We hire out machinery to vegetable and fruit growers, and can no longer find drivers for long days of mulching and soil work.
We want an autonomous tracked field carrier with a detachable front flail mulcher, which also works with implements our customers own.

1. Fifty machines a year, at a build cost under €230,000 each, mulcher included. The maker is a farm-machinery fabricator. It has no press tools, and its welded frames come out up to 3 mm off in width.
2. Carry 3 t at the front hooks and 8 t at the rear hooks. Front, ISO 730 category 2: pins 28 and 25.4 mm, span 825, mast 610. Rear, category 3: pins 36.6 and 31.75 mm, span 965, mast 685.
3. Installed power 115 kW, with ten hours at full power between fills or charges.
4. ISO 23316 sockets (700 V) at front and rear, and a rear shaft drive of 85 kW at 1,000 rpm on a 35 mm six-spline stub.
5. Track gauge from 1,800 to 3,200 mm to suit crop rows, changed without tools.
6. At most 10.5 t with the mulcher, and at most 45 kPa mean ground pressure with it raised.
7. Climb 25 % on soft ground with the mulcher on; reach 11 km/h on farm tracks.
8. Pass a 3.6 m gate with the tracks drawn in, and a 2.4 m shed door. At least 370 mm clear under the frame.
9. Mulch 2.6 m wide, follow the ground, leave 50 to 80 mm of stubble, and shift 200 mm to either side along trees and fences.
10. Nobody rides on it. Contact anywhere across the front must stop it, as must a button on either side and a radio stop. ISO 18497 applies.
11. It works in dust, chaff and mud at up to 35 °C. Daily checks need no tools.

**Design reasoning**

**What the field asks of it**

Three cases size the machine. Climbing 25 % at 9,250 kg with 8 % rolling resistance takes 90.7 kN × (0.243 + 0.078) = 29 kN of pull. The rear hooks carry 78.5 kN about 0.4 m behind the rear idlers' axles. At the widest gauge, that load reaches the belts through long, free beams.

**Engine and wires**

A battery for ten hours at 115 kW holds 1,150 kWh. At 160 Wh/kg that is 7.2 t, which breaks the 10.5 t limit. So a diesel it is. Hydrostatic track drive is the usual partner, but the 700 V sockets need a large generator anyway, and two complete power systems would work against the price. One generator on the engine's SAE 3 face therefore feeds tracks, rear shaft, fan and sockets. Oil is left to the cylinders.

The 115 kW must be shared. The mulcher takes 60 and the fan 7, which leaves under 48 kW for the tracks.

**Belts wide enough for wet soil**

Each belt is 610 mm wide and lies on 1.9 m between idlers: 90.7 kN / (2 × 1.9 × 0.61) = 39 kPa. Belts of 500 mm would give 48 kPa and fail. A raised drive wheel makes the loop triangular and keeps the reducer out of the mud.

Each motor gives 150 N m through a bought 45:1 planetary hub, about 6.4 kN m after losses. Thirteen cage bars engage a belt with 38 lugs and 6.03 m round, so one turn moves 2.06 m. That makes 19.5 kN a belt, 39 kN in all, and 13 km/h at 4,800 rpm.

Four rollers a side rock in pairs. The front idler swings on a link whose cylinder is open to a gas accumulator, so a stone under the belt pushes it back. Wheels run on taper roller bearings in oil, with cassette seals behind a 2 mm gap. Greased bearings would need daily attention in mud.

**A gauge that keeps its grip**

Left and right beams sharing one sleeve would be simplest. At 1,800 gauge the track frame stands 795 mm from the middle, so such a beam could be no longer than that. At 3,200 the gap from frame to track is 927 mm, and the beam would have left its sleeve. The beams are therefore staggered, 190 mm apart, and pass each other. Each is 1,760 mm long and keeps 639 mm of grip at the widest gauge.

There, 8 t at the rear puts 39.2 kN × 1,870/550 = 133 kN on the left rear beam, and about 139 kN with the frame's share. On a lever of 1.03 m that is 143 kN m. The 150 mm box has 25 mm flanges and 16 mm webs, with a section modulus of 376 cm³: 380 MPa. S355 would yield, so the beams are 450 HB wear plate, which the mulcher's skids and bars use too. It must be preheated for welding. Welds of fatigue class 100 bear 380 MPa only some 36,000 times, shocks aside, so a stronger section has to be worked out, and the softened weld zones need a fatigue test.

Greased phenolic strips line the sleeves with 2 mm of play. One cylinder a side pulls with 60 kN. Its rod floats in its coupling, so that the beams alone guide.

**Two hitches from plate and one pin**

The price rules out cast arms. Hitches and main frame are laser- or plasma-cut S355 plate and sawn tube, welded. Most pivots in tracks and hitches share one 40 mm pin size. Shim rings under the circlips take up the frames' 3 mm, and the hooks stand at least 5 mm clear of each implement shoulder for the same reason.

- Front: two cylinders pull 124 kN each on at least 182 mm, or 45 kN m. Three tonnes need 29.4 kN × 0.97 m = 28.5 kN m at the worst height.
- Rear: two pull 131 kN each on at least 260 mm, or 68 kN m at the bottom. Eight tonnes need 54 kN m there. With the arms level they need 60, but the lever has grown to 344 mm.

The rear coupler is a portal, so the drive shaft passes through it at every height.

**Mulching wider than its own tracks**

Twenty-four flails at 120 mm pitch cut 23 × 120 + 132 = 2,892 mm, just more than the 2,860 mm over the belts at 2,250 gauge. A drive through the middle of the rotor would leave an uncut strip, so the motor sits on top and a banded belt runs down the left end. At 2,000 rpm, 290 N m make 61 kW.

The rotor's axis is 290 mm up and the flails reach 222 mm: 68 mm of stubble. Other holes in the roller's arms give 20 mm less or more. The housing hangs on two chromed tubes, which slide through the headstock 300 mm left and 250 mm right. While working, the lift cylinders float against accumulators, so the rear roller follows the ground with part of the weight.

**Pods over the belts**

Tank and electrics sit in pods above the belts. Outside them they would cost gate width. The left pod holds 350 l. Full power burns about 29 l/h, so it lasts 12 h. The tank is rotation-moulded HDPE, whose cheap mould suits fifty a year and lets it follow the sloping floor.

Covers and roof console open on quarter-turn latches and gas springs. The cooler's fan moves 4.5 m³/s, which takes about 105 kW at a 20 K rise. Screens with 3 mm slots keep chaff out.

**Stopping without a driver**

Contact strips lie at the back of 250 mm of foam ahead of the mulcher. Even if the whole depth counted, braking at 2.5 m/s² would stop only 1.1 m/s, or 4 km/h; above that the radars must act first. Unless they report a clear way, the safety controller holds the speed to what the foam can stop, which has to be measured. The motors' resolvers report only to the inverters, so each track motor has a second speed sensor, with two channels, for the safety controller. Any stop removes motor torque, drops the valves, stops the engine and closes the spring-applied brakes. The mulcher's rotor has no brake: its run-down has to be timed.

**Lines that follow the tracks**

Each track moves 700 mm. Its cables, water and brake line lie in a trough and turn back in a rolling loop of 92 mm radius, with a guard between loop and cage wheel. That radius is 3.3 times the motor cable's 28 mm, and moving cables usually need five or more: a wider loop or thinner cables must be found. Lines to the mulcher hang in a free elbow.

**Building fifty a year**

Skins are folded sheet, since there are no press tools. Wheel hubs and drive cages are ductile iron castings: patterns are affordable, and turning flanged hubs from solid wastes most of the bar. Motors, planetary hubs, belts, cylinders and controls are bought, except for one stop circuit board.

Frames are welded and painted first. Then come the power-take-off motor, the power unit, hitches, track units, pods, hood, mulcher and bumper. A belt goes on from outside with its cage wheel, once the side beam and the six outer road wheels are off.

**Check against the brief**

1. Cost: not shown; parts and hours must be priced against €230,000. It decides plate over cast arms, the common pin and one power system.
2. Hooks: pins of 28, 25.4, 36.6 and 31.75 mm, spans of 825 and 965, masts of 610 and 685: met. 3 t and 8 t met in lifting force over full travel. Balance, and the beams' stress, are to be tested with implements whose weight lies beyond the hooks. If the bare robot's 7.8 t stand over the belts' middle, 8 t tip it on level ground at 7.8 × 0.95 / 8 − 0.4 = 0.5 m beyond them, and sooner uphill. That is a miss: a ballast frame for the front hooks, loaded to suit each implement and slope, has to be worked out.
3. Power 115 kW: met. Ten hours: met, about 12.
4. Sockets: met. Shaft drive, on a 35 mm six-spline stub: 955 N m at 1,000 rpm is 100 kW, but the engine has 108 left after the fan. So 85 allow 21 % of losses: to be tested, with little left for traction.
5. Gauge 1,800 to 3,200: within the cylinders' stroke, without tools, but only while creeping forward. At the widest, the beams' friction takes 32 of each cylinder's 60 kN; whether the rest draws a track in is to be tested. A stronger beam section has to be worked out, and its welds tested.
6. Mass: 9,250 kg, or about 9.6 t with full tanks, but 1,450 kg are estimates and the padded strips are missing: to be weighed. Pressure: met at 39 kPa mean, or 41 with full tanks, and 44 even at 10.5 t; peaks under the rollers are higher.
7. Slope: met in pull, 39 kN against 29; grip on soft ground to be tested. Speed: the motors give 13 km/h, but only while the radars report a clear way; their reach with the mulcher raised is to be tested.
8. Width: met at 3.25 m with the mulcher central; above 2.9 m gauge the tracks no longer pass the gate. Height: met, 2.16 m. Clearance: met, 420 mm.
9. Width 2.89 m, stubble of 68 mm and shift: met. The roller arms' other holes give 48 and 88 mm, outside the limits, so their step must shrink to 12. Ground following: to be tested.
10. Side buttons and radio stop: met. Contact across the whole front: missed. The strips end 0.2 to 0.25 m inside the mulcher's ends, and up to 0.5 m when it is shifted, because the bumper stays with the hitch. Tracks at the widest gauge stand up to 0.6 m outside them. Radars must cover the rest, but they aren't contact: padded strips must ride on the mulcher's ends, overlapping the bumper at full shift, and ahead of each track and pod. How the first pass behind the bumper's tips, where only 0.2 m is free, and how the others clear the raised mulcher has to be worked out. Without the mulcher there is no bumper, so until another front implement brings its own stop circuit, the robot only creeps under the radio handset. For customers' implements that is a miss: the ballast frame must carry its own bumper with radars, and one that clamps to front implements has to be worked out. ISO 18497: to be tested.
11. Tool-free access to fuel, electrics and the engine's top: met; to the coolant: to be tested. Cooling at 35 °C and sealing in mud: to be tested.

The model doesn't have the ballast frame, the padded strips, or the bumpers for ballast frame and customers' implements. They, the costing and the open sums and tests hold up its release.

design.py (build123d, millimetres) builds the pieces and their assembly, and ends with product, the parts list, where each made piece names the folder of its shop programs. Its other words: bodies: what moves as one, the first standing still; joins: how the copies of a body hold; joints: a tree, each at 0 in the pose drawn; stops: copies that meet at the end of a range; loops: pins that close a linkage; couples: gears, screws, belts and cables; rolls: how it runs on the floor; cables: drawn only; order: each copy with the way it comes from, and how far; show: about six seconds of the product at work; along: threaded on before the wire is fixed; yearly: how many are made in a year; spec: the ratings, loads, sizes and flows of such a product; drives: what moves each axis; tools: tool points with their payload; tolerances: datums, sizes and fits that matter, by piece. Part 1 of 8:

FILE: design.py
"""Diesel-electric field robot on two rubber tracks, with an electric front flail mulcher and a safety bumper.

It drives toward -y; its left side is +x. Outlines are lists of corners (u, v); a third number rounds
the corner, or chamfers it if negative. Side views are (y, z), front views (x, z), turned profiles (r, z).
"""

import math
from collections import defaultdict
from contextlib import contextmanager
from functools import cache

from build123d import *


def polar(radius, degrees, centre=(0, 0)):
    return centre[0] + radius * math.cos(math.radians(degrees)), centre[1] + radius * math.sin(math.radians(degrees))


def ring_of(diameter, count, start=0, centre=(0, 0)):
    return [polar(diameter / 2, start + 360 * k / count, centre) for k in range(count)]


def corners_of(width, height, centre=(0, 0)):
    return [(centre[0] + i * width / 2, centre[1] + j * height / 2) for i, j in ((-1, -1), (1, -1), (1, 1), (-1, 1))]


def both_sides(half):
    """A symmetric outline from its half with u > 0."""
    return [*half, *((-u, *rest) for u, *rest in reversed(half))]


def sleeve(outside, inside, length, edge=0, start=0):
    """The profile of a ring, with chamfered edges."""
    return [(inside / 2, start, -edge * bool(inside)), (outside / 2, start, -edge), (outside / 2, start + length, -edge), (inside / 2, start + length, -edge * bool(inside))]


# ---- Stock and fits
T2, T3, T5, T6, T10, T13, T16, T19, T25, T32 = 2.28, 3.04, 4.76, 6.35, 9.53, 12.7, 15.88, 19.05, 25.4, 31.75  # sheet and plate
BEND_RADIUS = 1.5  # inside, times the thickness
WELD_PLAY = 0.3  # round a tube or boss that is welded into a cut hole
PIN_PLAY = 0.3  # round a pin in a cut hole
END_PLAY = 1  # beside an eye or boss between two lugs
THROUGH = 60  # reach of a cut through a flat plate
SKIN_DEEP = 8  # reach of a cut through one face of a folded sheet
CLEAR = {3: 3.4, 5: 5.5, 6: 6.6, 8: 9, 10: 11, 12: 13.5, 16: 17.5, 20: 22}  # ISO 273; a hole at the screw's own size is tapped
PITCH = {3: 0.5, 5: 0.8, 6: 1, 8: 1.25, 10: 1.5, 12: 1.75, 16: 2, 20: 2.5}
CAP_HEAD = {3: (5.5, 2.5), 5: (8.5, 4), 6: (10, 5), 8: (13, 6), 10: (16, 8), 12: (18, 10), 16: (24, 14), 20: (30, 17)}  # ISO 4762: head, key
BUTTON_HEAD = {6: (10.5, 3.3, 4), 8: (14, 4.4, 5)}  # ISO 7380: head, height, key
HEX_HEAD = {12: (18, 7.5), 16: (24, 10), 20: (30, 12.5)}  # ISO 4017: flats, height
LOCK_NUT = {8: (13, 6.8, 9.2), 12: (18, 10.8, 14.4), 16: (24, 14.8, 19.6)}  # ISO 7040: flats, hexagon, height
THIN_NUT, WASHER = {16: (24, 8)}, {8: (16, 8.4, 1.6), 12: (24, 13, 2.5), 16: (30, 17, 3)}  # ISO 4035: flats, height; ISO 7089: outside, bore, thickness
SCREW_LENGTHS = {5: (10,), 6: (12, 16, 20), 8: (16, 20, 25, 30), 10: (30, 35), 12: (30,), 16: (30, 40, 45)}  # kept in stock for the bought units
GROMMET_WALL, GROMMET_LIP, GROMMET_BARB = 5, 4, 1.2
WAY_D, FRAME_WAY_D = 50, 80  # for cables and hoses, each with its grommet

SIDE, FRONT, PLAN = Plane.YZ, Plane.XZ, Plane.XY
UP, DOWN, AHEAD, BEHIND, LEFT, RIGHT = (0, 0, 1), (0, 0, -1), (0, -1, 0), (0, 1, 0), (1, 0, 0), (-1, 0, 0)
SIDES = {1: "left", -1: "right"}

# ---- Pivots: one pin size for tracks and hitches
PIN_D, PIN_HEAD_D, PIN_HEAD_H, PIN_TAIL, PIN_UNDER = 40, 56, 6, 9, 0.05
CLIP_T, CLIP_GROOVE_D, CLIP_GROOVE_W, CLIP_OD, CLIP_GAP = 1.75, 37.5, 1.85, 46.5, 5.6  # DIN 471, 40 x 1.75
PIN_SHAKE = 0.4  # end play under the circlip
PIN_SHIMS = (50, 40.2, 3)  # rings of 1 under the circlip, none to six, take up a welded fork's width
PIN_HOLE = PIN_D  # drilled in line after welding
PIN_FLAT, KEEPER = 22, (40, 12)  # a bar welded beside the flat of its head keeps a pin from turning in its lugs
BOSS_D, BUSH_D, BUSH_L = 70, 44, 30  # wrapped bush 40 x 44 x 30
WIDE_GAP, EYE_GAP, TOWER_GAP = 178, 84, 124  # between lugs
LONG_GRIP, SHORT_GRIP, TOWER_GRIP = WIDE_GAP + 2 * T16, EYE_GAP + 2 * T19, TOWER_GAP + 2 * T19
EYE_D, EYE_W, LONG_BOSS_L = 70, EYE_GAP - 2 * END_PLAY, WIDE_GAP - 2 * END_PLAY
UNIT_FEET = {}  # bought units that are screwed on from behind: thread, depth, places, cut-out

FRAME_X, FRAME_FOOT, FRAME_TOP, FRAME_END = 549, 420, 1450, 575  # 420 of ground clearance
FRAME_OUT = FRAME_X + T19
SLEEVE, SLEEVE_WALL, DECK_Z, DECK_YS = 180, 10, 610, (-830, 560)
DECK_TOP = DECK_Z + T10
BOW_Y, BULKHEAD_Y, BULKHEAD_TOP = -600, 400, 1510
BULKHEAD_BACK = BULKHEAD_Y + T19
FRONT_PIVOT, TILT_BASE, LIFT_BASE = (-930, 630), (-680, 875), (-400, 830)
FRAME_SIDE_OUTLINE = [(FRAME_END, FRAME_FOOT, 15), (-960, FRAME_FOOT, 40), (-1070, 470, 40), (-1205, 420, 45), (-1205, 570, 30), (-1275, 605, 25), (-1255, 665, 25), (-1040, 660, 30),
                      (-990, 725, 60), (-740, 725, 40), (-740, 935, 55), (BOW_Y + T10, 935), (BOW_Y + T10, FRAME_TOP), (FRAME_END, FRAME_TOP, 15)]
TOW_EYES, TOW_EYE_D, TOW_SLOT = [(-1040, 523), (-1150, 505)], 58, (150, 36, (-1135, 615), 17)
FRAME_WINDOW, TENSION_WAY = (540, 440, (-210, 1120), 60), (-10, 760)
POD_POSTS = [(-545, 975), (-545, 1420), (140, 1230), (140, 1400)]
STUB_D, STUB_FLANGE, STUB_L, STUB_BOLTS = 60, (110, 6), 258, ring_of(86, 4, 45)
STUB_SEAT_PROFILE = sleeve(124, STUB_D, T19, 0.5)
NOSE_TUBE, NOSE_TUBE_YS = (120, 160, 8), (-780, -470)  # the second one bears the toes of the lift lugs
DECK_WINDOW, DECK_WAY = (380, 420, (0, -190), 40), (385, 150)
OUTER_WAY, INNER_WAY, BOW_WAY, BOW_WATER_WAY = (355, 860), (225, 970), (632, 1050), (660, 1305)
BOW_OIL_WAY = (BOW_WAY[0], 1065)  # on the left a slot, which also takes the shift valve's hoses
# Cables run side by side to each track and to the mulcher. Clamp: length, height, and each bore with its place
CLAMP, CLAMP_RISE, CLAMP_BORES = (96, 40, 56), 34, [(28, 0), (24, 30), (8, -22), (10, -34)]
TRACK_LANE, TRACK_SLOT = (FRAME_X - CLAMP_RISE, 1290), (110, 44)
TRACK_WAY = (TRACK_LANE[0], TRACK_LANE[1] + 2)
# A track motor's lines come down behind the bulkhead and lie in a trough, which reaches into the belt's loop
TROUGH, TROUGH_Y, TROUGH_Z, TROUGH_DRAINS, TROUGH_WINDOW_H, SHAFT_CLAMP_Z = (90, 45, 3, 610), 478, 748, (130, 330, 530), 75, 900  # stock channel: width, depth, wall, length
LOOP_Y, TROUGH_DRAIN_D = TROUGH_Y - 8, 14
BOW_OUTLINE = both_sides([(470, 1400, 30), (470, 960), (691, 960, 10), (691, 1645, 10)])
BOW_SLOT = (1270, 112, (0, 1550), 30)
HOOD_FRONT_SCREWS, HOOD_REAR_SCREWS = [(s * x, z) for s in SIDES for x, z in ((672, 1625), (672, 1460))], [(x, 1490) for x in (-520, -180, 180, 520)]
TILT_LUG_X = FRAME_OUT + EYE_GAP
TILT_BRIDGE, TILT_GUSSET_END = (-615, 875, 100), -510  # bridge and gusset make a T that bears the outer lug
TILT_LUG_OUTLINE = [(-735, 820, 50), (-595, 820, 10), (TILT_GUSSET_END, 862), (TILT_GUSSET_END, 890), (-595, 930, 10), (-735, 930, 50)]
LIFT_X = 432
LIFT_LUG_OUTLINE = [(-480, DECK_TOP), (-150, DECK_TOP), (-150, 650, 10), (-370, 890, 45), (-450, 875, 45)]
TOWER_TOP, TOWER_CAP_W = 1430, 155
CAT_2, CAT_3 = (28, 25.4, 825, 610), (36.6, 31.75, 965, 685)  # ISO 730: lower pin, top pin, shoulder span, mast height
HOOK_FLOAT = 5  # between each hook's ball and an implement's shoulder: for the shoulders' 1.5 and the welded frame's 3
REAR_SPAN = CAT_3[2] + 2 * HOOK_FLOAT
REAR_PIVOT, REAR_RAM_BASE, REAR_LINK_BASE, REAR_ARM_X = (630, 560), (545, 1375), (510, 1220), REAR_SPAN / 2 - T16 - WIDE_GAP / 2
TOWER_OUTLINE = [(BULKHEAD_BACK, DECK_TOP), (DECK_YS[1] + 0.5, DECK_TOP), (DECK_YS[1] + 0.5, 490), (700, 490, 65), (700, 650, 60), (555, 900, 100), (615, TOWER_TOP, 35), (BULKHEAD_BACK, TOWER_TOP)]
LINK_LUG_OUTLINE = [(BULKHEAD_BACK, 1110), (565, 1175, 45), (565, 1255, 45), (465, TOWER_TOP), (BULKHEAD_BACK, TOWER_TOP)]
RAIL, RAIL_Z, RAIL_YS, RAIL_DROP, RAIL_DROP_L = (100, 60, 4), 1415, (230, 1120), 46, 300  # over the belt at the narrowest gauge
RAIL_END = polar(RAIL_DROP_L, -RAIL_DROP, (RAIL_YS[1], RAIL_Z))
LAMP_BEAM, LAMP_BEAM_L = (80, 100, 4), 750
LAMP_BEAM_AT = polar(LAMP_BEAM[0] / 2, -RAIL_DROP, RAIL_END)
TAIL_LAMP, LAMP_PLAY, LAMP_SCREW_AT = (84, 104, 25), 0.6, 12

# ---- Power unit. The engine's origin is the middle of its SAE 3 flywheel face.
ENGINE_AT, MOUNT_D, MOUNT_H, ENGINE_FEET = (0, 130, 900), 100, 75, [(s * 300, y) for s in SIDES for y in (-690, -45)]
FOOT_Z, FOOT = DECK_TOP + MOUNT_H - ENGINE_AT[2], (110, 70, 20)
SAE_BOLTS, SAE_PILOT, SAE_D = ring_of(428.6, 12, 15), 409.6, 452
ENGINE_BLOCKS = [((300, 520, 150), (0, -420), -270, 30), ((400, 640, 330), (0, -420), -130, 25), ((270, 620, 170), (0, -420), 190, 20), ((210, 580, 90), (0, -420), 350, 40),
                 ((110, 480, 90), (-185, -420), 240, 30), ((90, 440, 80), (175, -420), 230, 30), ((50, 220, 180), (-220, -330), 0, 8)]  # sump, block, head, cover, manifolds, control unit
ENGINE_DRUMS = [(190, (0, 0), -785, 50), (140, (240, 135), -760, 190), (110, (245, -70), -330, 230), (170, (255, 330), -470, 170), (130, (0, 230), -785, 50)]  # pulley, alternator, starter, turbo, water pump
ENGINE_FILTERS, ENGINE_FILTER = [(-240, -530), (-240, -640)], (95, -100, 210)
# The pump sits on the engine's gear-driven auxiliary drive, SAE B: pilot 101.6, two bolts 146 apart, shaft with 13 splines
PUMP_AT, PUMP_DRIVE, PUMP, PUMP_FLANGE, PUMP_BOLTS = (-275, -160, -70), (130, 75), (110, 110, 150), (120, 28, 15), [(0, -73), (0, 73)]  # drive housing; body; flange, ears, thickness
PUMP_PILOT, PUMP_SHAFT, PUMP_SPLINES = (101.6, 9.5), (21.8, 41), (13, 1.6, 2.4)  # diameters and lengths; count, depth and width
GENERATOR_PROFILE = [(0, -8), (SAE_PILOT / 2 - 0.1, -8), (SAE_PILOT / 2 - 0.1, 0), (SAE_D / 2, 0), (SAE_D / 2, 15), (195, 15), (195, 245, -15), (0, 245)]
GENERATOR_BOX = ((84, 70, 150), (0, 215), 70, 10)
COOLER, COOLER_Y, COOLER_FAN, FAN_MOTOR = (700, 110, 798), -795, (660, 420, 50), (220, 70)  # 4.5 m3/s take 105 kW with a rise of 20 K
BAFFLE_Y, BAFFLE_GAP, BAFFLE_ZS = -778, 3, (760, 895)  # baffles beside the pack keep hot air from coming round; the lift cylinders pass between them
UNIT_FEET["Cooler pack"] = (12, 25, [(-300, 85), (300, 85), (-120, 85), (120, 85)], None)
UNIT_FEET["Engine mount"] = (16, 26, [(0, 0)], None)
UNIT_FEET["Exhaust cleaner"] = (10, 20, corners_of(210, 100), None)
UNIT_FEET["Air cleaner"] = UNIT_FEET["Brake resistor"] = (8, 16, corners_of(200, 40), None)
UNIT_FEET["Valve block"] = (10, 20, corners_of(300, 80), None)
UNIT_FEET["Implement socket"] = (8, 16, corners_of(70, 90), 56)
UNIT_FEET["Stop socket"] = (8, 16, corners_of(42, 42), 24)
UNIT_FEET["PTO motor"] = (16, 30, ring_of(260, 4, 45), None)
EXHAUST_CAN, TAIL_PIPE = (250, 760, 145), (270, 76, 295)
AIR_CAN, RESISTOR = (190, 400, 110), (400, 100, 110)
# 9 m3/min of air pass bores of 84 and 90 at 27 and 24 m/s, and lose about 1.3 kPa besides the filter's share
AIR_BORE, AIR_HOSE_D, AIR_STUB_WALL, AIR_STUB_L = 90, 100, 3, 30
AIR_INLET, AIR_INLET_R, AIR_OUTLET = (-140, 155, 47), 70, (-10, 45, 235)  # on the cleaner: the corner of its inlet bend, and its outlet's mouth
TURBO_INLET, ELBOW_R = (255, -415, 445), 95  # the mouth of the engine's stub
VALVE_BLOCK, VALVE_COUPLER, SOCKET, STOP_SOCKET, STOP_PLUG = (340, 120, 130), (34, 45), (96, 116, 70), (60, 60, 30), (36, 25)
PTO_Z, PTO_RATIO, PTO_D, PTO_L, PTO_STUB = 790, 4, 300, 400, (35, 110)  # ISO 500 stub, six splines
PTO_SHIELD, PTO_SHIELD_L = (230, 222), 130
DECK_FITTINGS = [("Cooler pack", Plane((0, COOLER_Y, DECK_TOP))), *(("Engine mount", Plane((x, y + ENGINE_AT[1], DECK_TOP))) for x, y in ENGINE_FEET)]
REAR_FITTINGS = [(unit, Plane((x, BULKHEAD_BACK, z), x_dir=across, z_dir=BEHIND))
                 for unit, x, z, across in (("PTO motor", 0, PTO_Z, RIGHT), ("Valve block", 205, 1255, UP), ("Implement socket", -205, 1085, RIGHT), ("Stop socket", -205, 1195, RIGHT))]
EXHAUST_FITTING = ("Exhaust cleaner", Plane((0, BULKHEAD_Y, 1365), x_dir=LEFT, z_dir=AHEAD))
FRONT_SOCKETS = [(unit, Plane((x, BOW_Y, z), x_dir=LEFT, z_dir=AHEAD)) for unit, x, z in (("Implement socket", 625, 1200), ("Stop socket", 605, 1368))]
VALVE_FITTINGS = {s: ("Valve block", Plane((s * FRAME_X, 215, 760), x_dir=BEHIND, z_dir=(-s, 0, 0))) for s in SIDES}
AIR_FITTING = ("Air cleaner", Plane((-FRAME_X, -190, 1395), x_dir=BEHIND, z_dir=LEFT))
RESISTOR_FITTING = ("Brake resistor", Plane((FRAME_X, *tuple(AIR_FITTING[1].origin)[1:]), x_dir=BEHIND, z_dir=RIGHT))

# ---- Track units. u runs outward from the middle of the belt.
GAUGE, GAUGE_MIN, GAUGE_MAX = 2250, 1800, 3200
TRACK_X = GAUGE / 2
BELT_W, CARCASS, TREAD_H, TREAD_COUNT = 610, 35, 55, 35
TREAD_ROOT, TREAD_END, TREAD_W = (-15, -20), (304, 172), 75  # a bar's middle line, across and along the belt
TREAD_TAPER = 9  # each flank, foot to crown
DRIVE_LUG_COUNT, DRIVE_LUG_H, DRIVE_LUG_FOOT, DRIVE_LUG_TIP = 38, 60, (210, 90), (180, 40)  # inside the belt
RUN_Z = CARCASS + TREAD_H
IDLER_D, ROLLER_D, DRIVE_D = 540, 290, 640
FRONT_IDLER, REAR_IDLER, DRIVE_AT = (-720, RUN_Z + IDLER_D / 2), (1180, RUN_Z + IDLER_D / 2), (870, 950)
BELT_PATH = [(*FRONT_IDLER, IDLER_D / 2), (*REAR_IDLER, IDLER_D / 2), (*DRIVE_AT, DRIVE_D / 2)]
ROLLER_Z, ROLLER_PITCH, BOGIE_YS, BOGIE_RISE, BOGIE_ROCK = RUN_Z + ROLLER_D / 2, 310, (-120, 500), 95, 4
WHEEL_U, WHEEL_W, DISC_U = 118, 180, 212
IDLER_RIM, ROLLER_RIM = (508, 9.5), (273, 8)  # tube and wall
IDLER_BOLTS, ROLLER_BOLTS = ring_of(270, 8, 22.5), ring_of(190, 5, 90)
IDLER_WINDOW = [(160, -28, 10), (226, -52, 10), (226, 52, 10), (160, 28, 10)]
IDLER_PILOT, ROLLER_PILOT, IDLER_FLANGE, ROLLER_FLANGE, HUB_FLANGE_T = 170, 130, 316, 230, 25
HUB_END, HUB_MOUTH_D, HUB_END_D, NUT_U = 292, 90, 116, 260
# Taper roller bearings 33112 run in oil between cassette seals 80 x 100 x 13.5, which lie behind a narrow gap
AXLE_D, CUP_D, CUP_W, CONE_W, BEARING_T, SEAL_D, SEAL_W = 60, 100, 23, 30, 30, 80, 13.5
HOUSING_D, HOUSING_U, CUP_U, HOUSING_BORE = 140, 185, 135, 90  # the bearings lie inside the wheels; their seats are ground in line after welding
OIL_PLUG, OIL_PLUG_DROP = (16, 1.5, 10, 8), 30  # DIN 906: thread, pitch, length, key. Filled up to it, the oil covers the lowest rollers
AXLE_THREAD, AXLE_PITCH, AXLE_END, AXLE_NUT = 50, 1.5, 276, (70, 11)  # lock nut KM 10
CAP_DEEP, CAP_D, CAP_H, CAP_TIGHT = 12, 104, 8, 0.1
HUB_NOSE_U, HUB_BORE, CUP_SEAT, AXLE_SEAT, HUB_SEAT = CUP_U + BEARING_T, 58, CUP_D - 0.04, AXLE_D + 0.02, 58.04  # seats P7, m5 and p6
# The nut clamps hub, cone and shim against the axle's collar; the shim is picked for 0.05 to 0.1 of end float
SHIM, COLLAR_D = (75, 60.2, 1), 70
COLLAR_U = HUB_NOSE_U - CONE_W - SHIM[2]
HOUSING_PROFILE = [(CUP_SEAT / 2, -HOUSING_U, -1), (HOUSING_D / 2, -HOUSING_U, -1), (HOUSING_D / 2, HOUSING_U, -1), (CUP_SEAT / 2, HOUSING_U, -1),
                   (CUP_SEAT / 2, CUP_U), (HOUSING_BORE / 2, CUP_U), (HOUSING_BORE / 2, -CUP_U), (CUP_SEAT / 2, -CUP_U)]
AXLE_HALF = [(COLLAR_D / 2, COLLAR_U, -0.5), (AXLE_SEAT / 2, COLLAR_U), (AXLE_SEAT / 2, HUB_NOSE_U - 2.5), (HUB_SEAT / 2, HUB_NOSE_U - 1.5),
             (HUB_SEAT / 2, NUT_U - 6, -1), (AXLE_THREAD / 2, NUT_U - 6), (AXLE_THREAD / 2, AXLE_END, -1), (0, AXLE_END)]
AXLE_PROFILE = [*AXLE_HALF, *((r, -z, *edge) for r, z, *edge in reversed(AXLE_HALF))]
CAP_PROFILE = [(0, -CAP_DEEP), ((HUB_MOUTH_D + CAP_TIGHT) / 2, -CAP_DEEP, -1), ((HUB_MOUTH_D + CAP_TIGHT) / 2, 0), (CAP_D / 2, 0), (CAP_D / 2, CAP_H, -3), (0, CAP_H)]
CUP_PROFILE = [(42.5, 0), (CUP_D / 2, 0, -1), (CUP_D / 2, CUP_W), (47.5, CUP_W)]
CONE_PROFILE = [(AXLE_D / 2, BEARING_T - CONE_W), (36, BEARING_T - CONE_W), (36, 3), (43.1, 3), (47.23, 22), (40, 22), (40, BEARING_T), (AXLE_D / 2, BEARING_T, -1)]  # ring and roller set
SEAL_PROFILE = [(SEAL_D / 2, 0), (CUP_D / 2, 0), (CUP_D / 2, SEAL_W - 1.5, -0.5), (43, SEAL_W - 1.5), (43, SEAL_W), (SEAL_D / 2, SEAL_W, -0.5)]  # the case and the sleeve that its lips run on, as one
# Track frame: two spine plates between the twin wheels
SPINE_U, SPINE_TOP = WIDE_GAP / 2, 610
SPINE_FOOT = round(ROLLER_Z + HOUSING_D / 2 + ROLLER_PITCH / 2 * math.sin(math.radians(BOGIE_ROCK)) + BOGIE_RISE * (1 - math.cos(math.radians(BOGIE_ROCK))), 1)  # the bogies stop on this edge
BOGIE_PIVOTS = [(y, ROLLER_Z + BOGIE_RISE) for y in BOGIE_YS]
TENSION_PIVOT, TENSION_EYE, TENSION_BASE, TENSION_SWING = (-695, 505), (-595, 380), (-250, 390), (-22, 16)  # 40 of recoil frees 77 of belt
TENSION_WAY_Y, SPINE_WINDOW, NOSE_R, TAIL_R = -385, (130, 70, (-440, 530)), 48, 95
SPINE_LID = [(-645, 565), (-490, SPINE_TOP), (980, SPINE_TOP), (1215, 480)]  # its nose stays under the belt's lugs at full recoil
SPINE_FLOOR = (205, 1215)  # from the rear beam to the rear axle, lid and floor close the spines into a box, which bears the idler's side load
SPINE_OUTLINE = [(TENSION_PIVOT[0] - NOSE_R, TENSION_PIVOT[1] - NOSE_R, 40), (-620, TENSION_PIVOT[1] - NOSE_R, 40), (-540, SPINE_FOOT, 20),
                 *(c for y, z in BOGIE_PIVOTS for c in ((y - 60, SPINE_FOOT), (y - 35, z - 50, 15), (y + 35, z - 50, 15), (y + 60, SPINE_FOOT))),
                 (960, SPINE_FOOT, 100), (1110, REAR_IDLER[1] - TAIL_R, 60), (REAR_IDLER[0] + TAIL_R, REAR_IDLER[1] - TAIL_R, 85), (REAR_IDLER[0] + TAIL_R, 440, 50),
                 SPINE_LID[3], *((*p, BEND_RADIUS * T10) for p in SPINE_LID[2:0:-1]), SPINE_LID[0], (TENSION_PIVOT[0] - NOSE_R, 548, 40)]
BOGIE_OUTLINE = both_sides([(245, 0), (235, 62, 30), (155, 92, 60), (45, 150, 60)])
BEAM, BEAM_Z, BEAM_L, BEAM_FLANGE_W, BEAM_LEAD_IN = 150, 520, 1760, 128, 10
BEAM_WEB_H, BEAM_PASS = BEAM - 2 * T25, 8  # room round a beam where it passes the other track's drive plate
SLEEVE_PAIRS, SLEEVE_PITCH = (-175, 375), 190
BEAM_YS = {s: tuple(y - s * SLEEVE_PITCH / 2 for y in SLEEVE_PAIRS) for s in SIDES}  # left and right beams pass each other
# Four greased wear strips line each sleeve, and leave 2 of play for the tubes as delivered. Their tongues lie in the wiper plates
STRIP_W, STRIP_T, STRIP_L, TONGUE = 139, 4, 2 * FRAME_OUT - 0.6, (8, 8)
STRIP_AT = SLEEVE / 2 - SLEEVE_WALL - STRIP_T
WIPER_OUTLINE, WIPER_SCREWS = both_sides([(185, -99, 20), (185, 122, 20)]), [(-150, 108), (0, 108), (150, 108), (0, -87)]
WIPER_PLAY = 1.5
WIPER_PLACES = [(y + dy, BEAM_Z + dz) for y in SLEEVE_PAIRS for dy, dz in WIPER_SCREWS]
GAUGE_RAM_Y = {1: 143, -1: 57}
OUTRIGGER, OUTRIGGER_WALL, OUTRIGGER_Z, OUTRIGGER_YS = 130, 8, 535, (-190, 825)
OUTRIGGER_WINDOW = (110, 54)  # in its front wall
SIDE_BEAM_U, PAD_SIZE, PAD_BOLTS = 306, (150, 150), corners_of(66, 66)
SIDE_BEAM_OUTLINE = [(-305, 500, 10), (-235, 420, 10), (900, 420, 10), (990, 480, 10), (990, 630, 10), (900, 715, 10), (450, 715, 200), (250, 690, 200), (-235, 690, 10), (-305, 630, 10)]
BEAM_STRAP_OUTLINE = [(-110, 565, 10), (60, 565, 200), (250, 605, 200), (880, 605, 10), (880, 707, 10), (450, 707, 200), (250, 682, 200), (-110, 682, 10)]
WHEEL_GUARD_OUTLINE = [(430, 640, 10), (740, 640, 10), (740, 790, 20), (560, 790, 20)]
DRIVE_PLATE_U, DRIVE_PLATE_BORE = -250, 200
DRIVE_PLATE_OUTLINE = [(168, 410, 15), (880, 410, 20), (905, 480, 20), (1150, 790, 120), (1150, 1040, 200), (960, 1200, 200), (720, 1200, 200), (595, 1060, 100), (595, 890, 40), (385, 890, 40), (168, 630, 30)]
DRIVE_PLATE_WINDOW = [(330, 670, 25), (620, 670, 25), (560, 825, 25), (410, 825, 25)]
STAY_YS, DRIVE_RIBS = (660, OUTRIGGER_YS[1]), [(700, 0), (868, 42)]  # each rib stands on a stay: its foot, and its lean
# The lines turn back over their trough to a clamp on the track. This loop rolls by half of the gauge's travel, and a guard keeps it off the cage wheel
LOOP_U, LOOP_R, LOOP_CLAMP_U = 70, 92, -190
LOOP_TOP = TROUGH_Z + CLAMP_BORES[0][0] / 2 + 2 * LOOP_R
LOOP_GUARD_Y, LOOP_GUARD_US, LOOP_GUARD_TOP, CLAMP_SHELF = 533, (DRIVE_PLATE_U, 190), 990, (90, 115)
DRIVE_RIB_OUTLINE = [(0, 0), (100, 0), (100, 300, 40), (20, 400), (0, 400)]
# Planetary hub and flat motor
REDUCER_RATIO, REDUCER_BOLTS, MOTOR_BOLTS, WHEEL_BOLTS = 45, ring_of(260, 8, 22.5), ring_of(400, 4, 45), ring_of(345, 10, 18)
DRUM_D, DRUM_END, HUB_D, RING_U, SEAT_U = 290, 262, 390, 112, 136
MOTOR_PILOT = 184  # the motor centres itself in the spindle's bore, H7/g6
SPINDLE_PROFILE = [(MOTOR_PILOT / 2, -270, -1), (99.8, -270, -1), (99.8, DRIVE_PLATE_U), (160, DRIVE_PLATE_U), (160, -200, -8), (135, -190), (135, -110), (120, -110), (120, 90), (32, 90), (32, -170), (MOTOR_PILOT / 2, -170)]
REDUCER_HUB_PROFILE = [(120.1, -109.5), (170, -109.5), (HUB_D / 2, -80), (HUB_D / 2, SEAT_U), (DRUM_D / 2, SEAT_U), (DRUM_D / 2, DRUM_END, -6), (0, DRUM_END), (0, 235), (120.1, 235)]
SUN_PROFILE = [(0, -165), (31.9, -165), (31.9, 90.2), (118.8, 90.2), (118.8, 234.8), (0, 234.8)]  # input shaft and gear stages as one
COVER_BOLT_HEADS = ring_of(255, 12)
MOTOR_D, MOTOR_L, MOTOR_SHAFT_D, MOTOR_SHAFT_END = 440, 130, 40, -115
MOTOR_U = DRIVE_PLATE_U - T25
MOTOR_BOX, MOTOR_BOX_AT = (70, 130, 60), (MOTOR_D / 2 + 5, 5)  # terminal box with cable glands: how far ahead its middle lies, and its gap to the flange
STATOR_PROFILE = [(0, -MOTOR_L), (MOTOR_D / 2, -MOTOR_L, -8), (MOTOR_D / 2, 0), (172, 0), (172, -24), (MOTOR_PILOT / 2 - 0.025, -24), (MOTOR_PILOT / 2 - 0.025, 25, -1),
                  (20.05, 25), (20.05, -62), (176, -62), (176, -92), (20.05, -92), (20.05, -118), (0, -118)]
ROTOR_PROFILE = [(0, -117), (20, -117), (20, -91), (175, -91), (175, -63), (20, -63), (20, MOTOR_SHAFT_END - MOTOR_U), (0, MOTOR_SHAFT_END - MOTOR_U)]
BRAKE_PROFILE = sleeve(176, 40.4, 75, 2, 25)
SPLINE_L, SPLINE_DEEP, SPLINE_W = 50, 3, 10
BAR_D, BAR_FLARE, BAR_COUNT, BAR_CIRCLE = 36, 6, 13, 574
BAR_START = {1: 5, -1: 23}  # each wheel stands with its bars between the lugs
CAGE_BORE, CAGE_DRAFT, CAGE_EDGE, CAGE_BOLTS = 480, 2, 2, ring_of(540, BAR_COUNT, 180 / BAR_COUNT)
CAGE_LIP, CAGE_CLAMPS = 410, ring_of(440, 8)  # the inboard ring is screwed to the mill's table by its lip
# Cylinders: barrel, bore, rod, eye to barrel, barrel's end from the base pin, rod length from its eye
TENSION_RAM, TENSION_PORTS = (90, 80, 45, 35, 232, 258), (135, 182)  # its ports lie ahead of the gauge beam
GAUGE_RAM, GAUGE_RAM_L, GAUGE_RAM_FLANGE, GAUGE_RAM_BOLTS = (80, 70, 35), 800, (90, 150, 20), corners_of(50, 116)
GAUGE_ROD_FOOT, GAUGE_ROD_BOLTS = (70, 130, 32), [(0, -48), (0, 48)]
ROD_COLLAR, ROD_FLOAT = (52, 14, 6), 4  # the rod's collar floats sideways in its coupling, so that the beams alone guide the track
RAM_PORT, PISTON_L, GLAND_L = (30, 14), 40, 40
ACCUMULATOR_AT = (120, SPINE_TOP + T10)
ACCUMULATOR_PROFILE = [(0, 0), (45, 0), (45, 45), (75, 70), (75, 145), (58, 180), (25, 195), (0, 195)]
UNIT_FEET["Accumulator"] = (8, 18, [(0, -28), (0, 28)], None)
UNIT_FEET["Float accumulator"] = UNIT_FEET["Accumulator"]

# ---- Front hitch. Arms are drawn about their pivot, the coupler about the knee at their ends.
FRONT_ARM_L, FRONT_DROP, FRONT_LIFT, FRONT_TILT = 860, 4, (-8, 37), (-140, 100)
FRONT_ARM_X, ROCK_TUBE, CROSS_TUBE, COUPLER_TUBE = 515, (127, 10), (89, 8), (76, 8)
ROCK_L = 2 * (FRONT_ARM_X + T32)
ARM_TUBE_AT, LEVER_EYE = (-730, -8), (-36, 197)
KNEE = polar(FRONT_ARM_L, 180 + FRONT_DROP, FRONT_PIVOT)
FRONT_ARM_OUTLINE = [(88, -88, 85), (88, 88, 85), (-60, 88, 100), (-250, 62, 200), (-925, 62, 60), (-925, -62, 60), (-790, -72, 100), (-250, -62, 200), (-60, -88, 100)]
LIFT_EYE = tuple(Vector(FRONT_PIVOT) + Vector(LEVER_EYE).rotate(Axis.Z, FRONT_DROP))[:2]
STUB_BUSH, PLUG_L = (65, 70), 240  # two wrapped bushes 60 x 65 x 70 take the stub pin's moment, the frame only its shear
PLUG_BORE = STUB_D + 2
UPRIGHT_X = TILT_LUG_X - WIDE_GAP / 2  # middle of the fork that the two uprights make
TILT_X, INNER_UPRIGHT_X = FRAME_OUT + EYE_GAP / 2, TILT_LUG_X - WIDE_GAP - T16
TILT_EYE, MID_TUBE, TOP_TUBE, TOP_LINK_EYE, HOOK_AT = (55, 400), (-35, 350), (-21, 467), (35, 535), (-300, 37)
MID_TUBE_L, TOP_TUBE_L, KNEE_GRIP, TILT_GRIP = 2 * (TILT_LUG_X + T25), 2 * (INNER_UPRIGHT_X + T16), T16 + WIDE_GAP + T25, EYE_GAP + 2 * T25
LIGHTENING_HOLE, COUPLER_CLAMP_AT = (52, (0, 130)), (KNEE[0], KNEE[1] + 210)
SET_BOLT, SET_BOLT_ANGLE = (12, 30), 155  # one in each cheek of the tilt cylinder's fork bears on the pin
SET_BOLT_SEAT = polar(48, SET_BOLT_ANGLE, TILT_EYE)
FORK_TOP = [(105, 449, 45), (*polar(32, SET_BOLT_ANGLE - 90, SET_BOLT_SEAT), 10), (*polar(18, SET_BOLT_ANGLE + 90, SET_BOLT_SEAT), 6), (-97, 412, 50)]
OUTER_UPRIGHT_OUTLINE, FORK_LUG_OUTLINE = [(68, -68, 65), *FORK_TOP, (-72, -68, 65)], [(10, 288, 50), (101, 360, 45), *FORK_TOP, (-97, 288, 50)]
INNER_UPRIGHT_OUTLINE = [(68, -68, 65), (105, 430, 45), (30, 522, 45), (-75, 522, 45), (-95, 340, 50), (-110, 130, 40), (-225, 115, 15), (-225, -25, 15), (-90, -35, 30), (-55, -68, 30)]
TOP_LINK_GAP, SPARE_LINK_HOLES = 52, [(-118, 410), (-122, 360)]
TOP_LUG_CIRCLES = [(*MID_TUBE, 56), *((*p, 42) for p in (TOP_LINK_EYE, *SPARE_LINK_HOLES))]
# The valve for an implement's cylinder stands on a shelf behind the top tube, and a guard shields it from the front
SHIFT_VALVE, SHIFT_VALVE_AT, VALVE_SHELF = (130, 56, 36), (150, TOP_TUBE[0] + 76, TOP_TUBE[1] + T6 / 2), (140, 70)
VALVE_COIL, VALVE_LEVER, VALVE_PLUG, VALVE_NIPPLE = (43, 28, 108, 128), (-18, 9, 80, 18), (-56, (34, 30, 36), 82), (14, 95, 40)  # each one's place along the block, then its sizes
VALVE_GUARD_OUTLINE = [(79, 445), (196, 445), (196, 524, 55), (79, 524, 55)]
UNIT_FEET["Shift valve"] = (6, 12, [(-45, 0), (45, 0)], None)
HOOK_OUTLINE = [(175, -50, 10), (175, 70, 10), (110, 110, 20), (45, 95, 20), (0, 48, 20), (-58, 62, 12), (-62, -62, 55)]  # about its ball
HOOK_PIN_D, HOOK_PINS = 10, [(120, 70), (75, 60), (65, 20)]  # the hollow pins of its latch
BALL_W, BALL_D, CAP_SUNK = 45, 64, 20  # ISO 730 balls are 45 wide
FRONT_HOOK_W, HOOK_HORN = 35, (20, 34, 15)  # the horn tapers as a lead-in: how far behind the ball and how high it begins, and its angle
LINCH_D, LINCH_L, LINCH_RING = 8, 44, (44, 3)  # DIN 11023
LINCH_SHIMS, LINCH_PLAY = {CAT_2[0]: (40, 28.2), CAT_2[1]: (37, 26), CAT_3[1]: (45, 32)}, PIN_SHIMS[2] + PIN_SHAKE  # shim rings for each size of pin, as on the pivots
TOP_LINK_EYE_D, TURNBUCKLE, TOMMY_BAR, LOCK_TAB = 58, (46, 95, 245), (12, 150), (8, 46)
SPINDLE_D, SPINDLE_LS, SPINDLE_PITCH, TOP_LINK_TURNS = 30, (150, 110), 3.5, 4  # each way; a turn of the sleeve gives two pitches
PEG_D, PEG_DROP = 10, 40  # keeps a hitch pin from turning
TILT_RAM, LIFT_RAM = (100, 85, 50, 95, 660, 580), (116, 100, 50, 85, 355, 345)
TILT_VALVE, TILT_VALVE_AT, TILT_PIPE_D = (50, 24, 110), 400, 12  # the load-holding valve lies on the barrel, with a pipe to each port
# At work the hitch floats: the lift cylinders' piston sides are open to the tank, and each rod side to an accumulator. Of the 60 bar that lift the mulcher, 43 stay in;
# its roller carries the rest and follows the ground, with 15 to 38 % of the weight over 100 of rise or fall
FLOAT_FITTINGS = [("Float accumulator", Plane((s * FRAME_X, -190, 835), x_dir=BEHIND, z_dir=(-s, 0, 0))) for s in SIDES]

REAR_ARM_L, REAR_RISE, REAR_LIFT, REAR_RAM_AT, REAR_TUBE_AT = 760, 10, (-35, 35), 400, (120, -110)  # hooks from 220 to 1075, as ISO 730 asks
REAR_KNEE, REAR_RAM_EYE = polar(REAR_ARM_L, REAR_RISE, REAR_PIVOT), polar(REAR_RAM_AT, REAR_RISE, REAR_PIVOT)
REAR_ARM_CIRCLES = [(0, 0, 62), (*REAR_TUBE_AT, 66), (REAR_ARM_L, 0, 55), (REAR_RAM_AT, 0, 88)]
REAR_LINK_EYE = (REAR_LINK_BASE[0] - REAR_PIVOT[0], REAR_LINK_BASE[1] - REAR_PIVOT[1])
REAR_HOOK_AT, REAR_TOP_TUBES, FORK_WEB = (220, -20), [(-5, 650), (-95, 885)], (120, -5, 130)
REAR_UPRIGHT_OUTLINE = [(-60, -75, 55), (150, -75, 15), (150, 70, 15), (85, 200, 150), (60, 690, 150), (-45, 945, 50), (-165, 945, 50), (-65, 620, 200)]
REAR_MAST_PIN, REAR_TOP_LINK = (-215, 815), (56, 36, 460, 70)  # sleeve, thread, length, eyes; it reaches an implement's mast, 685 over the hooks
REAR_MAST_OUTLINE = [(55, 590, 55), (55, 700, 55), (-50, 945, 55), (-190, 945, 55), (-280, 810, 55), (-165, 590, 55)]
REAR_ARM_TUBE_L, REAR_TOP_TUBE_L = 2 * REAR_ARM_X + TOWER_GRIP, REAR_SPAN
REAR_RAM = (116, 100, 45, 50, 595, 575)

# ---- Lids. The pods' covers and the console swing up on shoulder screws, and gas springs hold them open but for their latches
SHOULDER_SCREW = (10, 16, 8, 13, 16, 7)  # ISO 7379: diameter and length of shoulder, thread and head
HINGE_R, HINGE_BORE, HINGE_PLAY, LID_OPEN = 11, 10.2, 0.5, 60
KNUCKLE_OUTLINE = [(-HINGE_R, -HINGE_R, HINGE_R - 0.1), (55, -HINGE_R), (55, -4, 3), (6, HINGE_R, 12), (-HINGE_R, HINGE_R, HINGE_R - 0.1)]
STRUT_EYE, STRUT_NECK, STRUT_PISTON = (20, 15), 25, 15  # gas springs: eye, pin to barrel, and the piston's length
STRUT_OFFSET = STRUT_EYE[1] / 2 + HINGE_PLAY  # from a lug's face to the spring's axis
LATCH_CAM, LATCH_SQUARE, LATCH_SPINDLE, LATCH_BARREL, LATCH_PLAY = (52, 20, 4), 8, 12, 20, 0.4  # quarter-turn latches

# ---- Side pods. Corners of the left pod's inner surface; the right one is its mirror image.
POD_X, POD_WALL, POD_FLOOR_SLOPE, POD_CORE = 700, T10, 0.39, (1000, -400, 1300)
CREASE = [(POD_X, -1178, 1020), (1034, -1178, 1020), (1498, -834, 1108), (1498, 307, 1367)]
POD_BROW, POD_PEAK, POD_RIDGE, POD_CHIN, POD_HEEL, POD_TAIL = (POD_X, -1015, 1533), (1438, -784, 1606), (1140, -600, 1660), (1015, -1125, 765), (1478, -790, 902), (POD_X, 250, 1625)
FLOOR_ALONG = Vector(0, 1, POD_FLOOR_SLOPE).normalized()
FLOOR_UP, FLOOR_AT = Vector(LEFT).cross(FLOOR_ALONG), Vector(POD_X + POD_WALL, -1125, 780)
WALL_SKIRT, WALL_FOOT = 110, 790  # the wall reaches below the floor for the ribs
POST_D, RIB_OUTLINE, RIB_AT = 50, [(0, 0), (680, 0), (680, -25, 10), (0, -105)], (380, 627, 1363)
POST_L = POD_X - FRAME_OUT
POST_PROFILE = [(8, 0), (POST_D / 2, 0, -1), (POST_D / 2, POST_L, -1), (0, POST_L), (0, 40.2), (7, 36), (7, 28), (8, 28)]  # tapped M16
LUG_H, LUG_HOLE = 38, 22
LUG_OUTLINE = [(-20, 0), (20, 0), (20, LUG_H, 10), (-20, LUG_H, 10)]
POD_LUGS, WALL_GAP = [("lower front", (-1150, 900)), ("back", (300, 1390))], 1.5  # the cover shuts against its wall with these lugs
COVER_AXIS, COVER_HINGES, POST_DROP = (POD_X + POD_WALL / 2, POD_RIDGE[2] + T2 + HINGE_R), {-1: -520, 1: 160}, HINGE_R + T2 + WALL_GAP
POD_POST_OUTLINE = [(-POD_WALL / 2, -POST_DROP), (POD_WALL / 2, -POST_DROP), (POD_WALL / 2, -50), (17, -50), (17, -10, 10), (HINGE_R, HINGE_R, 10), (-HINGE_R, HINGE_R, HINGE_R - 0.1), (-HINGE_R, -8, 5)]
# A cover weighs 46 kg. Its gas spring lifts with 230 N m when shut and with 250 N m when open, against 210 and 205
COVER_STRUT, COVER_STRUT_PINS, COVER_STRUT_Y = (28, 14), ((110, -150), (745, -265)), 244  # barrel and rod; pins from the hinge; the lugs' front face
STRUT_FOOT, STRUT_FOOT_Z, STRUT_FOOT_SCREWS, STRUT_LUG_W = (30, 120), 1495, (-48, 48), 68
LATCH_GRIP, COVER_LIFT, WALL_RELIEF = 34, 32, 7  # the wall's chin leaves room to lift the cover off its keeper
SEAL, SEAL_AT, SEAL_SCREWS = (380, 40, 9), 230, [(s * u, -5) for s in SIDES for u in (118, 160)]  # it closes the gap under the cover's slope; its middle from the ridge
WIDE_SLOT, SIGNAL_SLOT, SIGNAL_DROP = (130, 76), (230, 36), 50  # ways through the pods' walls; the signal slots lie below their boxes
SOCKET_WAY, OIL_WAY, TANK_WAY, BATTERY_WAY, WATER_WAY, SAFETY_WAY = (-500, 1312), (-190, 1324), (-310, 1612), (-440, 1205), (-350, 1240), (110, 1615)
BUTTON_HOLE, BUTTON_THREAD, BUTTON_NUT = 22.3, 22, (29, 6)
POD_STOP_AT, POD_BUTTONS_AT = (1430, -875, 1005), [(1385, -910, 1003), (1340, -945, 1000)]
STOP_PROFILE = [(0, -45), (11, -45), (11, 0), (15, 0), (15, 11), (10, 11), (10, 20), (20, 20), (20, 31), (11.6, 39, 29), (0, 39)]
BUTTON_PROFILE = [(0, -40), (11, -40), (11, 0), (15, 0), (15, 12, -2), (0, 12)]
SONAR_PROFILE = [(0, -40), (11, -40), (11, 0), (15, 0), (15, 3, -1), (0, 3)]
LAMP_AT, CAMERA_AT, HATCH_AT, HANDLE_AT, LATCH_AT, FILLER_AT = (908, -975, 1545), (988, -1047, 1433), (1480, -712, 1277), (1480, -203, 1345), (1490, -533, 1075), (1280, -380)
LAMP_D, LAMP_L, LAMP_RISE, LAMP_FOOT, LAMP_LEAN = 88, 62, 68, (44, 34, 16), 17
LAMP_CUP_D, LAMP_CUPS, LAMP_BOLT = 20, [(0, 0), *ring_of(48, 6)], (13, 32, 24)  # a cup for each LED; the swivel bolt: flats, length, height
CAMERA_PROFILE, HATCH, HANDLE, LATCH = [(0, 0), (46, 0), (46, 14, -3), (34, 14), (30, 26, 6), (0, 26)], (166, 164), (120, 56, 8), (86, 86, 9)
FILLER_D, FILLER_BORE, FILLER_BARB, FILLER_NECK, FILLER_THREAD, FILLER_CAP = 50, 42, 0.6, (56, 37), (48, 3, 18), (112, 22)
FILLER_PLAY, CLEAT_PLAY = 10, 8  # round the cap, and beside the tank, which shrinks unevenly in its mould
UNIT_FEET.update({"Work lamp": (6, 14, [(-14, 0), (14, 0)], 13), "Pod camera": (5, 9, [(-34, 0), (34, 0)], 22),
                  "Pod handle": (5, 9, [(-52, 0), (52, 0)], (84, 40)), "Pod latch": (5, 9, [(0, -35), (0, 35)], (52, 52))})
# Diesel tank of 350 l
TANK_XS, TANK_YS, TANK_TOP, TANK_CORNER, TANK_WALL, TANK_R = (POD_X + POD_WALL + T10, 1400), (-990, 200), 1585, ((1090, -990), (1400, -750)), 7, 30
TANK_BROW = ((-990, 1485), (-670, TANK_TOP))
# It leans on a padded stop. Each lined strap is drawn down by a stud, which takes up 20 either way for the tank's 1 % of scatter
STRAP_W, STRAP_XS, STRAP_FOOT, STRAP_LEANS = 50, (830, 1000), 48, (4, 3)  # its front and rear leg lean away from the tank
LINER, LINER_SKIRT, RUBBER_SQUEEZE = (56, 4), 60, 0.5  # width and thickness; how far it reaches down each leg
STRAP_STUD, STUD_LAP, STRAP_END = (12, 150, 80), 50, 45  # diameter, length, thread; the strap ends so far above the stop
TANK_STOP_END, TANK_STOP_TOP, TANK_STOP_LEGS, TANK_PAD = 1080, 960, (50, 56), (330, 60, 5)  # its foot and flange; the pad
CLEAT_AT = (560, 1100)
# Units in the right pod: their sizes
INVERTER, BATTERY, UREA_TANK, OIL_TANK, LINK_BOX, COMPUTER, CONTROL_BOX = (340, 180, 130), (340, 270, 230), (270, 300, 380), (270, 480, 280), (350, 240, 160), (240, 160, 70), (300, 160, 70)
SAFETY_BOX, SAFETY_PLUGS = (130, 110, 50), range(-44, 45, 22)
FUSE_BOX, FUSE_STUDS = (200, 120, 80), [(x, 30) for x in (-70, -35, 0, 35, 70)]
UNIT_FEET.update({"Fuse box": (8, 16, corners_of(170, 90), None), "Inverter": (8, 16, corners_of(300, 140), None), "Battery": (8, 16, corners_of(300, 230), None), "Urea tank": (8, 16, corners_of(220, 160), None), "Oil tank": (8, 16, corners_of(220, 420), None),
                  "Link box": (8, 16, corners_of(310, 200), None), "Navigation computer": (6, 12, corners_of(210, 130), None), "Control box": (6, 12, corners_of(276, 136), None),
                  "Safety controller": (6, 12, corners_of(106, 86), None)})

FLOOR_UNITS = [("Fuse box", 190, 180), ("Battery", 210, 400), ("Urea tank", 570, 650), ("Oil tank", 570, 1100), *(("Inverter", 260, along) for along in (760, 950, 1140, 1330))]
WALL_UNITS = [("Link box", -775, 1370), ("Control box", -355, 1520), ("Navigation computer", -70, 1540), ("Safety controller", 135, 1495)]
BOX_WALL, BOX_FLOOR, BOX_LID, BOX_GLANDS, GLAND_D, GLAND_Z = 4, 14, 4, range(-105, 106, 30), 16, 32  # M16 glands, for one cable of 5 to 10 each
PLUG, SMALL_PLUG = (34, 20), (15, 12)  # diameter and height
MOTOR_PLUG, LINK_PLUG, BUS_PLUGS, WATER_PORTS = (0, 65), (130, 0), [(-20, -25), (-20, 25)], [(-90, -20), (-90, 20)]  # on an inverter's end and top
LINK_PLUGS = [(z, 130) for z in (-90, -30, 30, 90)] + [(z, v) for v in (88, 45) for z in (-84, -32)] + [(90, 45)]  # inverters; rear and front socket; resistor and fan; contactor coil
COMPUTER_PLUGS, BATTERY_POLES = range(-104, 105, 16), [(140, 100), (100, 100)]
BOARD, BOARD_HOLES, BOARD_Z, BOARD_HOLE_D = (256, 100, 1.6), corners_of(246, 90) + [(side * 60, -33) for side in SIDES], 22, 3.2

# ---- Hood, console and mast
HOOD_W, HOOD_Z = 1386, 1657
HOOD_LINE = [(BOW_Y, 1430), (BOW_Y, HOOD_Z), (185, HOOD_Z), (BULKHEAD_BACK, 1522), (BULKHEAD_BACK, 1472)]
HOOD_WINDOW = (1130, 540, (0, -220), 10)
CONSOLE_X, CONSOLE_YS, CONSOLE_EAVE, CONSOLE_TOP, CONSOLE_BEVEL = 609, (-554, 110), 1755, 1797, (45, 70)
CONSOLE_CHAMFER = 45
CONSOLE_Y = sum(CONSOLE_YS) / 2
HOOD_POST_OUTLINE = [(-10, -12), (32, -12), (32, -7, 3), (5, 10, 9), (-10, 10, 9.9)]
CONSOLE_AXIS, CONSOLE_HINGE_X = (CONSOLE_YS[1] + T3 + HINGE_R, HOOD_Z + T3 + 12), 420
# The console weighs 38 kg, 130 N m when shut and 30 when open; its gas spring gives 95 and 85
CONSOLE_STRUT, CONSOLE_STRUT_X = (22, 10), -130
CONSOLE_STRUT_PINS = ((636, HOOD_Z + T3 + LUG_HOLE - CONSOLE_AXIS[1]), (113, CONSOLE_TOP - LUG_HOLE - CONSOLE_AXIS[1]))  # ahead of and above the hinge
MAST_Y, MAST_W, MAST_H, MAST_DEPTH = -228, 50, 280, 85
MAST_KNEE, MAST_FOOT = 185, (88, 95)  # below the knee the legs spread to this width and depth
MAST_SPACERS, SPACER_FLATS, SPACER_THREAD = [(-22, 252), (22, 252)], 10, 14
MAST_SLOT, MAST_HEAD, MAST_RUNG = (50, 22, (0, 0), 90), 45, (14, 198)  # the rung: its height, and its place
MAST_CAP_D, LIDAR_LEAD, MAST_WAY, MAST_WAY_D = 105, (-17, 0), (-20, MAST_Y), 24
LIDAR_PROFILE = [(0, 0), (51.5, 0, -2), (51.5, 18), (50, 18), (50, 58), (51.5, 58), (51.5, 74, 5), (0, 74)]
DISH_PROFILE = [(0, 0), (60, 0), (60, 14), (102, 14, -3), (98, 76, 28), (0, 80)]
DOME_PROFILE = [(0, 0), (72, 0), (80, 25), (80, 82, 12), (0, 86)]
RADIO_SECTIONS = [(0, (114, 184), 26), (45, (130, 210), 32), (157, (40, 120), 10)]  # height, size and chamfer
LIGHT_BAR, CATCH = (410, 44, 12), (80, 44, 12)
LIGHT_WINDOW, LIGHT_SCREWS, LIGHT_VENT, WHIP = (296, 30), [(-190, 0), (190, 0)], (7, 235), ((46, 24, 14), 7, 110)
DUCT_D, DUCT_L, DUCT_NOSE, DUCT_RISE, DUCT_WALL, DUCT_MOUTH = 116, 240, 66, 20, 3, (130, 56, (-90, 36))  # it draws from below, through its mouth
UNIT_FEET.update({"Lidar": (6, 12, [(0, 0)], None), "Satellite dish": (6, 12, ring_of(80, 3), 22), "Satellite dome": (6, 12, ring_of(80, 3), 22), "Radio": (6, 12, corners_of(70, 120), 22),
                  "Whip antenna": (5, 9, [(-15, 0), (15, 0)], 10), "Console catch": (5, 9, [(-28, 0), (28, 0)], LATCH_BARREL + 1), "Intake duct": (6, 12, [(-118, 0), (-70, 0)], AIR_HOSE_D + 4)})
DUCT_FITTING = ("Intake duct", Plane((AIR_INLET[2] - FRAME_X, BOW_Y - T3, BOW_SLOT[2][1]), x_dir=LEFT, z_dir=AHEAD))

# ---- Grille
GRILLE_X, GRILLE_CHIN_X, GRILLE_JOG, GRILLE_FRAME = 545, 508, (905, 945), 55  # it narrows between the hitch's arms
GRILLE_LINE = [(-1020, 605), (-1067, 605), (-1180, 1065), (-1035, 1422), (BOW_Y - 0.5, 1422)]
GRILLE_SIDE_OUTLINE = [*GRILLE_LINE[:-1], (BOW_Y, 1422), (BOW_Y, 735), (-990, 735), (-1012, 715)]
GRILLE_LUG_Z, GRILLE_TOP_SCREWS, GRILLE_SLOT = 1050, [(s * x, BOW_Y - LUG_HOLE) for s in SIDES for x in (436, 480)], (270, 40, (-1020, 1180), 68)
GRILLE_SCREWS = [(s * (GRILLE_X + T3 + LUG_HOLE), GRILLE_LUG_Z) for s in SIDES]
SCREEN_W, SCREEN_T, SCREEN_LAP, SCREEN_RIM = 1010, 0.9, 15, 4  # chaff screens lie behind the frame
SCREEN_SLOT, SCREEN_PITCH, SCREEN_COLUMNS = (157, 3), (163, 5), 6  # 58 % open
LOUVRE_W, LOUVRE_LEAN, LOUVRE_GAP = 60, 45, 6  # behind the screens
LOUVRES = [("Short louvre", 1, range(50, 260, 67)), ("Louvre", 1, (355, 422)), ("Louvre", 2, range(20, 280, 80))]  # piece, facet, and each one's foot on it

# ---- Mulcher. Its pieces are drawn about the rotor's axis.
ROTOR_AT, CHEEK_X, MULCHER_X = (-2600, 290), CAT_2[2] / 2 - T13, 1480
MULCHER_OUT = MULCHER_X + T16
DECK_LINE = [(-520, 72), (-508, 160), (-300, 175), (-120, 275), (120, 275), (430, 75), (690, 15), (697, -105)]  # the front lip, the folded deck, and the roller's scraper, joined by corner seams
ROTOR_SLOT, END_FOOT = 64, -235  # the rotor goes in from below; a filler on the skid then closes each slot
END_OUTLINE = [(125, 295, 60), (440, 95, 60), (712, 35, 15), (716, -115, 10), (660, -115, 10), (640, -75, 20), (470, -90, 40), (390, END_FOOT, 30),
               *both_sides([(ROTOR_SLOT / 2, END_FOOT), (ROTOR_SLOT / 2, ROTOR_SLOT / 2, ROTOR_SLOT / 2 - 0.1)]),
               (-250, END_FOOT, 120), (-440, -40, 100), (-540, 60, 20), (-522, 178, 15), (-300, 195, 60)]
MOTOR_STAND = [(-240, 228, 20), (-222, 672, 15), (212, 642, 15), (212, 240, 20)]
TUBE_D, TUBE_WALL, TUBE_L, JOURNAL_D, JOURNAL_END, PLUG_T = 190, 10, 2920, 60, 1574, 80  # cold-drawn tube, EN 10305-1, whose bore centres the journals
ROLLER_AT = (600, TUBE_D / 2 - ROTOR_AT[1])
FLANGE_UNIT, FLANGE_BOLTS, FLANGE_BOSS, INSERT = (175, 175, 18), corners_of(143, 143), (140, 48), (110, 6, 62)  # four-bolt housing for a 60 shaft
OVAL_UNIT, OVAL_BOLTS, OVAL_INSERT, ROLLER_JOURNAL_D = (197, 116, 18, 40), [(-78.5, 0), (78.5, 0)], (90, 6, 54), 50  # UCFL 210; it lies above the skid's sole
ROLLER_ARM_OUTLINE = [(322, -110, 20), (470, -255, 15), (712, -255, 15), (712, -130, 15), (520, 32, 40), (322, 32, 20)]
ROLLER_ARM_BOLTS, HEIGHT_STEP = [(375, -15), (385, -85), (490, -15)], (24, -20)
SKID_OUTLINE, SKID_BOLTS = [(-385, -130, 10), (-270, -268, 150), (400, -268, 20), (400, -195, 10), (-235, -195, 100), (-345, -95, 10)], [(-300, -165), (-110, -215), (110, -215), (340, -215)]
SLOT_PLAY, SLOT_FILLER_TOP, SLOT_FILLER_BOLTS = 0.5, -22, [(s * 15, -215) for s in SIDES]
FLAIL_COUNT, FLAIL_PITCH, FLAIL_PIVOT, FLAIL_W, FLAIL_EYE = 24, 120, 135, 132, (48, 40)
FLAIL_BUSH, FLAIL_BOLT = (25, 16.2, 42), (16, 100, 38)  # the bolt clamps the bush between two holders; its plain shank passes both joints
FLAIL_TURN = 180 + 360 / FLAIL_COUNT  # from one flail to the next: two spirals
WEIGHT_OUTLINE, WEIGHT_X, WEIGHT_ANGLE = both_sides([(60, 70), (60, 173, 15)]), 1435, 90 - FLAIL_TURN / 2  # one at each end cancels the spirals' couple
TRIM_OUTLINE, TRIM_ANGLES = both_sides([(20, 70), (20, 120, 8)]), (90, 270)  # shifted round the tube on the balancing machine until it runs to G 6.3, then welded
FLAIL_OUTLINE = [(-20, 28), (-24, 62, 20), (10, 90, 30), (42, 78), (42, 75), (8, 66, 10), (8, 28)]
HOLDER_OUTLINE = [(-42, 70), (42, 70), (22, 158, 20), (-22, 158, 20)]
BAR_L, COMB_W, COMB_TOOTH, COMB_TEETH, BAR_SCREWS = 2900, 80, 30, 29, (-1380, -690, 0, 690, 1380)
# The cutting bar lies under a box at the inlet, level with the rotor. It stands 21 from the flails, and slides in its slots from 9 to 49 for a fine or a coarse cut
SHELF_AT, SHELF_BOX, SHELF_W = -360, (90, 130), 110  # where it hangs from the deck; the box's width and depth; its floor
CUTTER_EDGES, CUTTER_BEVEL, CUTTER_TRAVEL, CUTTER_SCREWS = (-43, 107), 8, (-28, 12), range(-1400, 1401, 400)
FLAP_ROD_AT, FLAP_ROD_D, FLAP_COUNT, FLAP_PITCH, FLAP_W, FLAP_DROP = (-488, 100), 20, 48, 61.4, 59.8, 172
FLAP_EYE, FLAP_RISE = (26.9, 2.6), 8  # each flap is welded to the front of a short tube
FLAP_GROUP, FLAP_HANGER_DEEP, ROD_THREAD = 16, 90, (8, 6.8, 18, 23)  # a hanger between the groups ties the lip to the box, and bears the rod
# The housing hangs on two chromed tubes, which slide in plastic bushes in the headstock's sleeves. A flag on each tube is screwed to its right bracket
SHIFT_TUBE, SHIFT_TUBES, SHIFT_XS, SIDE_SHIFT = CROSS_TUBE, [(-345, 330), (370, 330)], (-893, 1320), (-250, 300)
SHIFT_SLEEVE, SHIFT_SLEEVE_L, SLIDE_BUSH, SLIDE_PLAY = (114.3, 8), 984, (100, 5), 0.4  # the bush: its length, and its flange
FLAG_DROP, FLAG_W, TUBE_PLUG = 80, 50, (20, 4, 0.5)
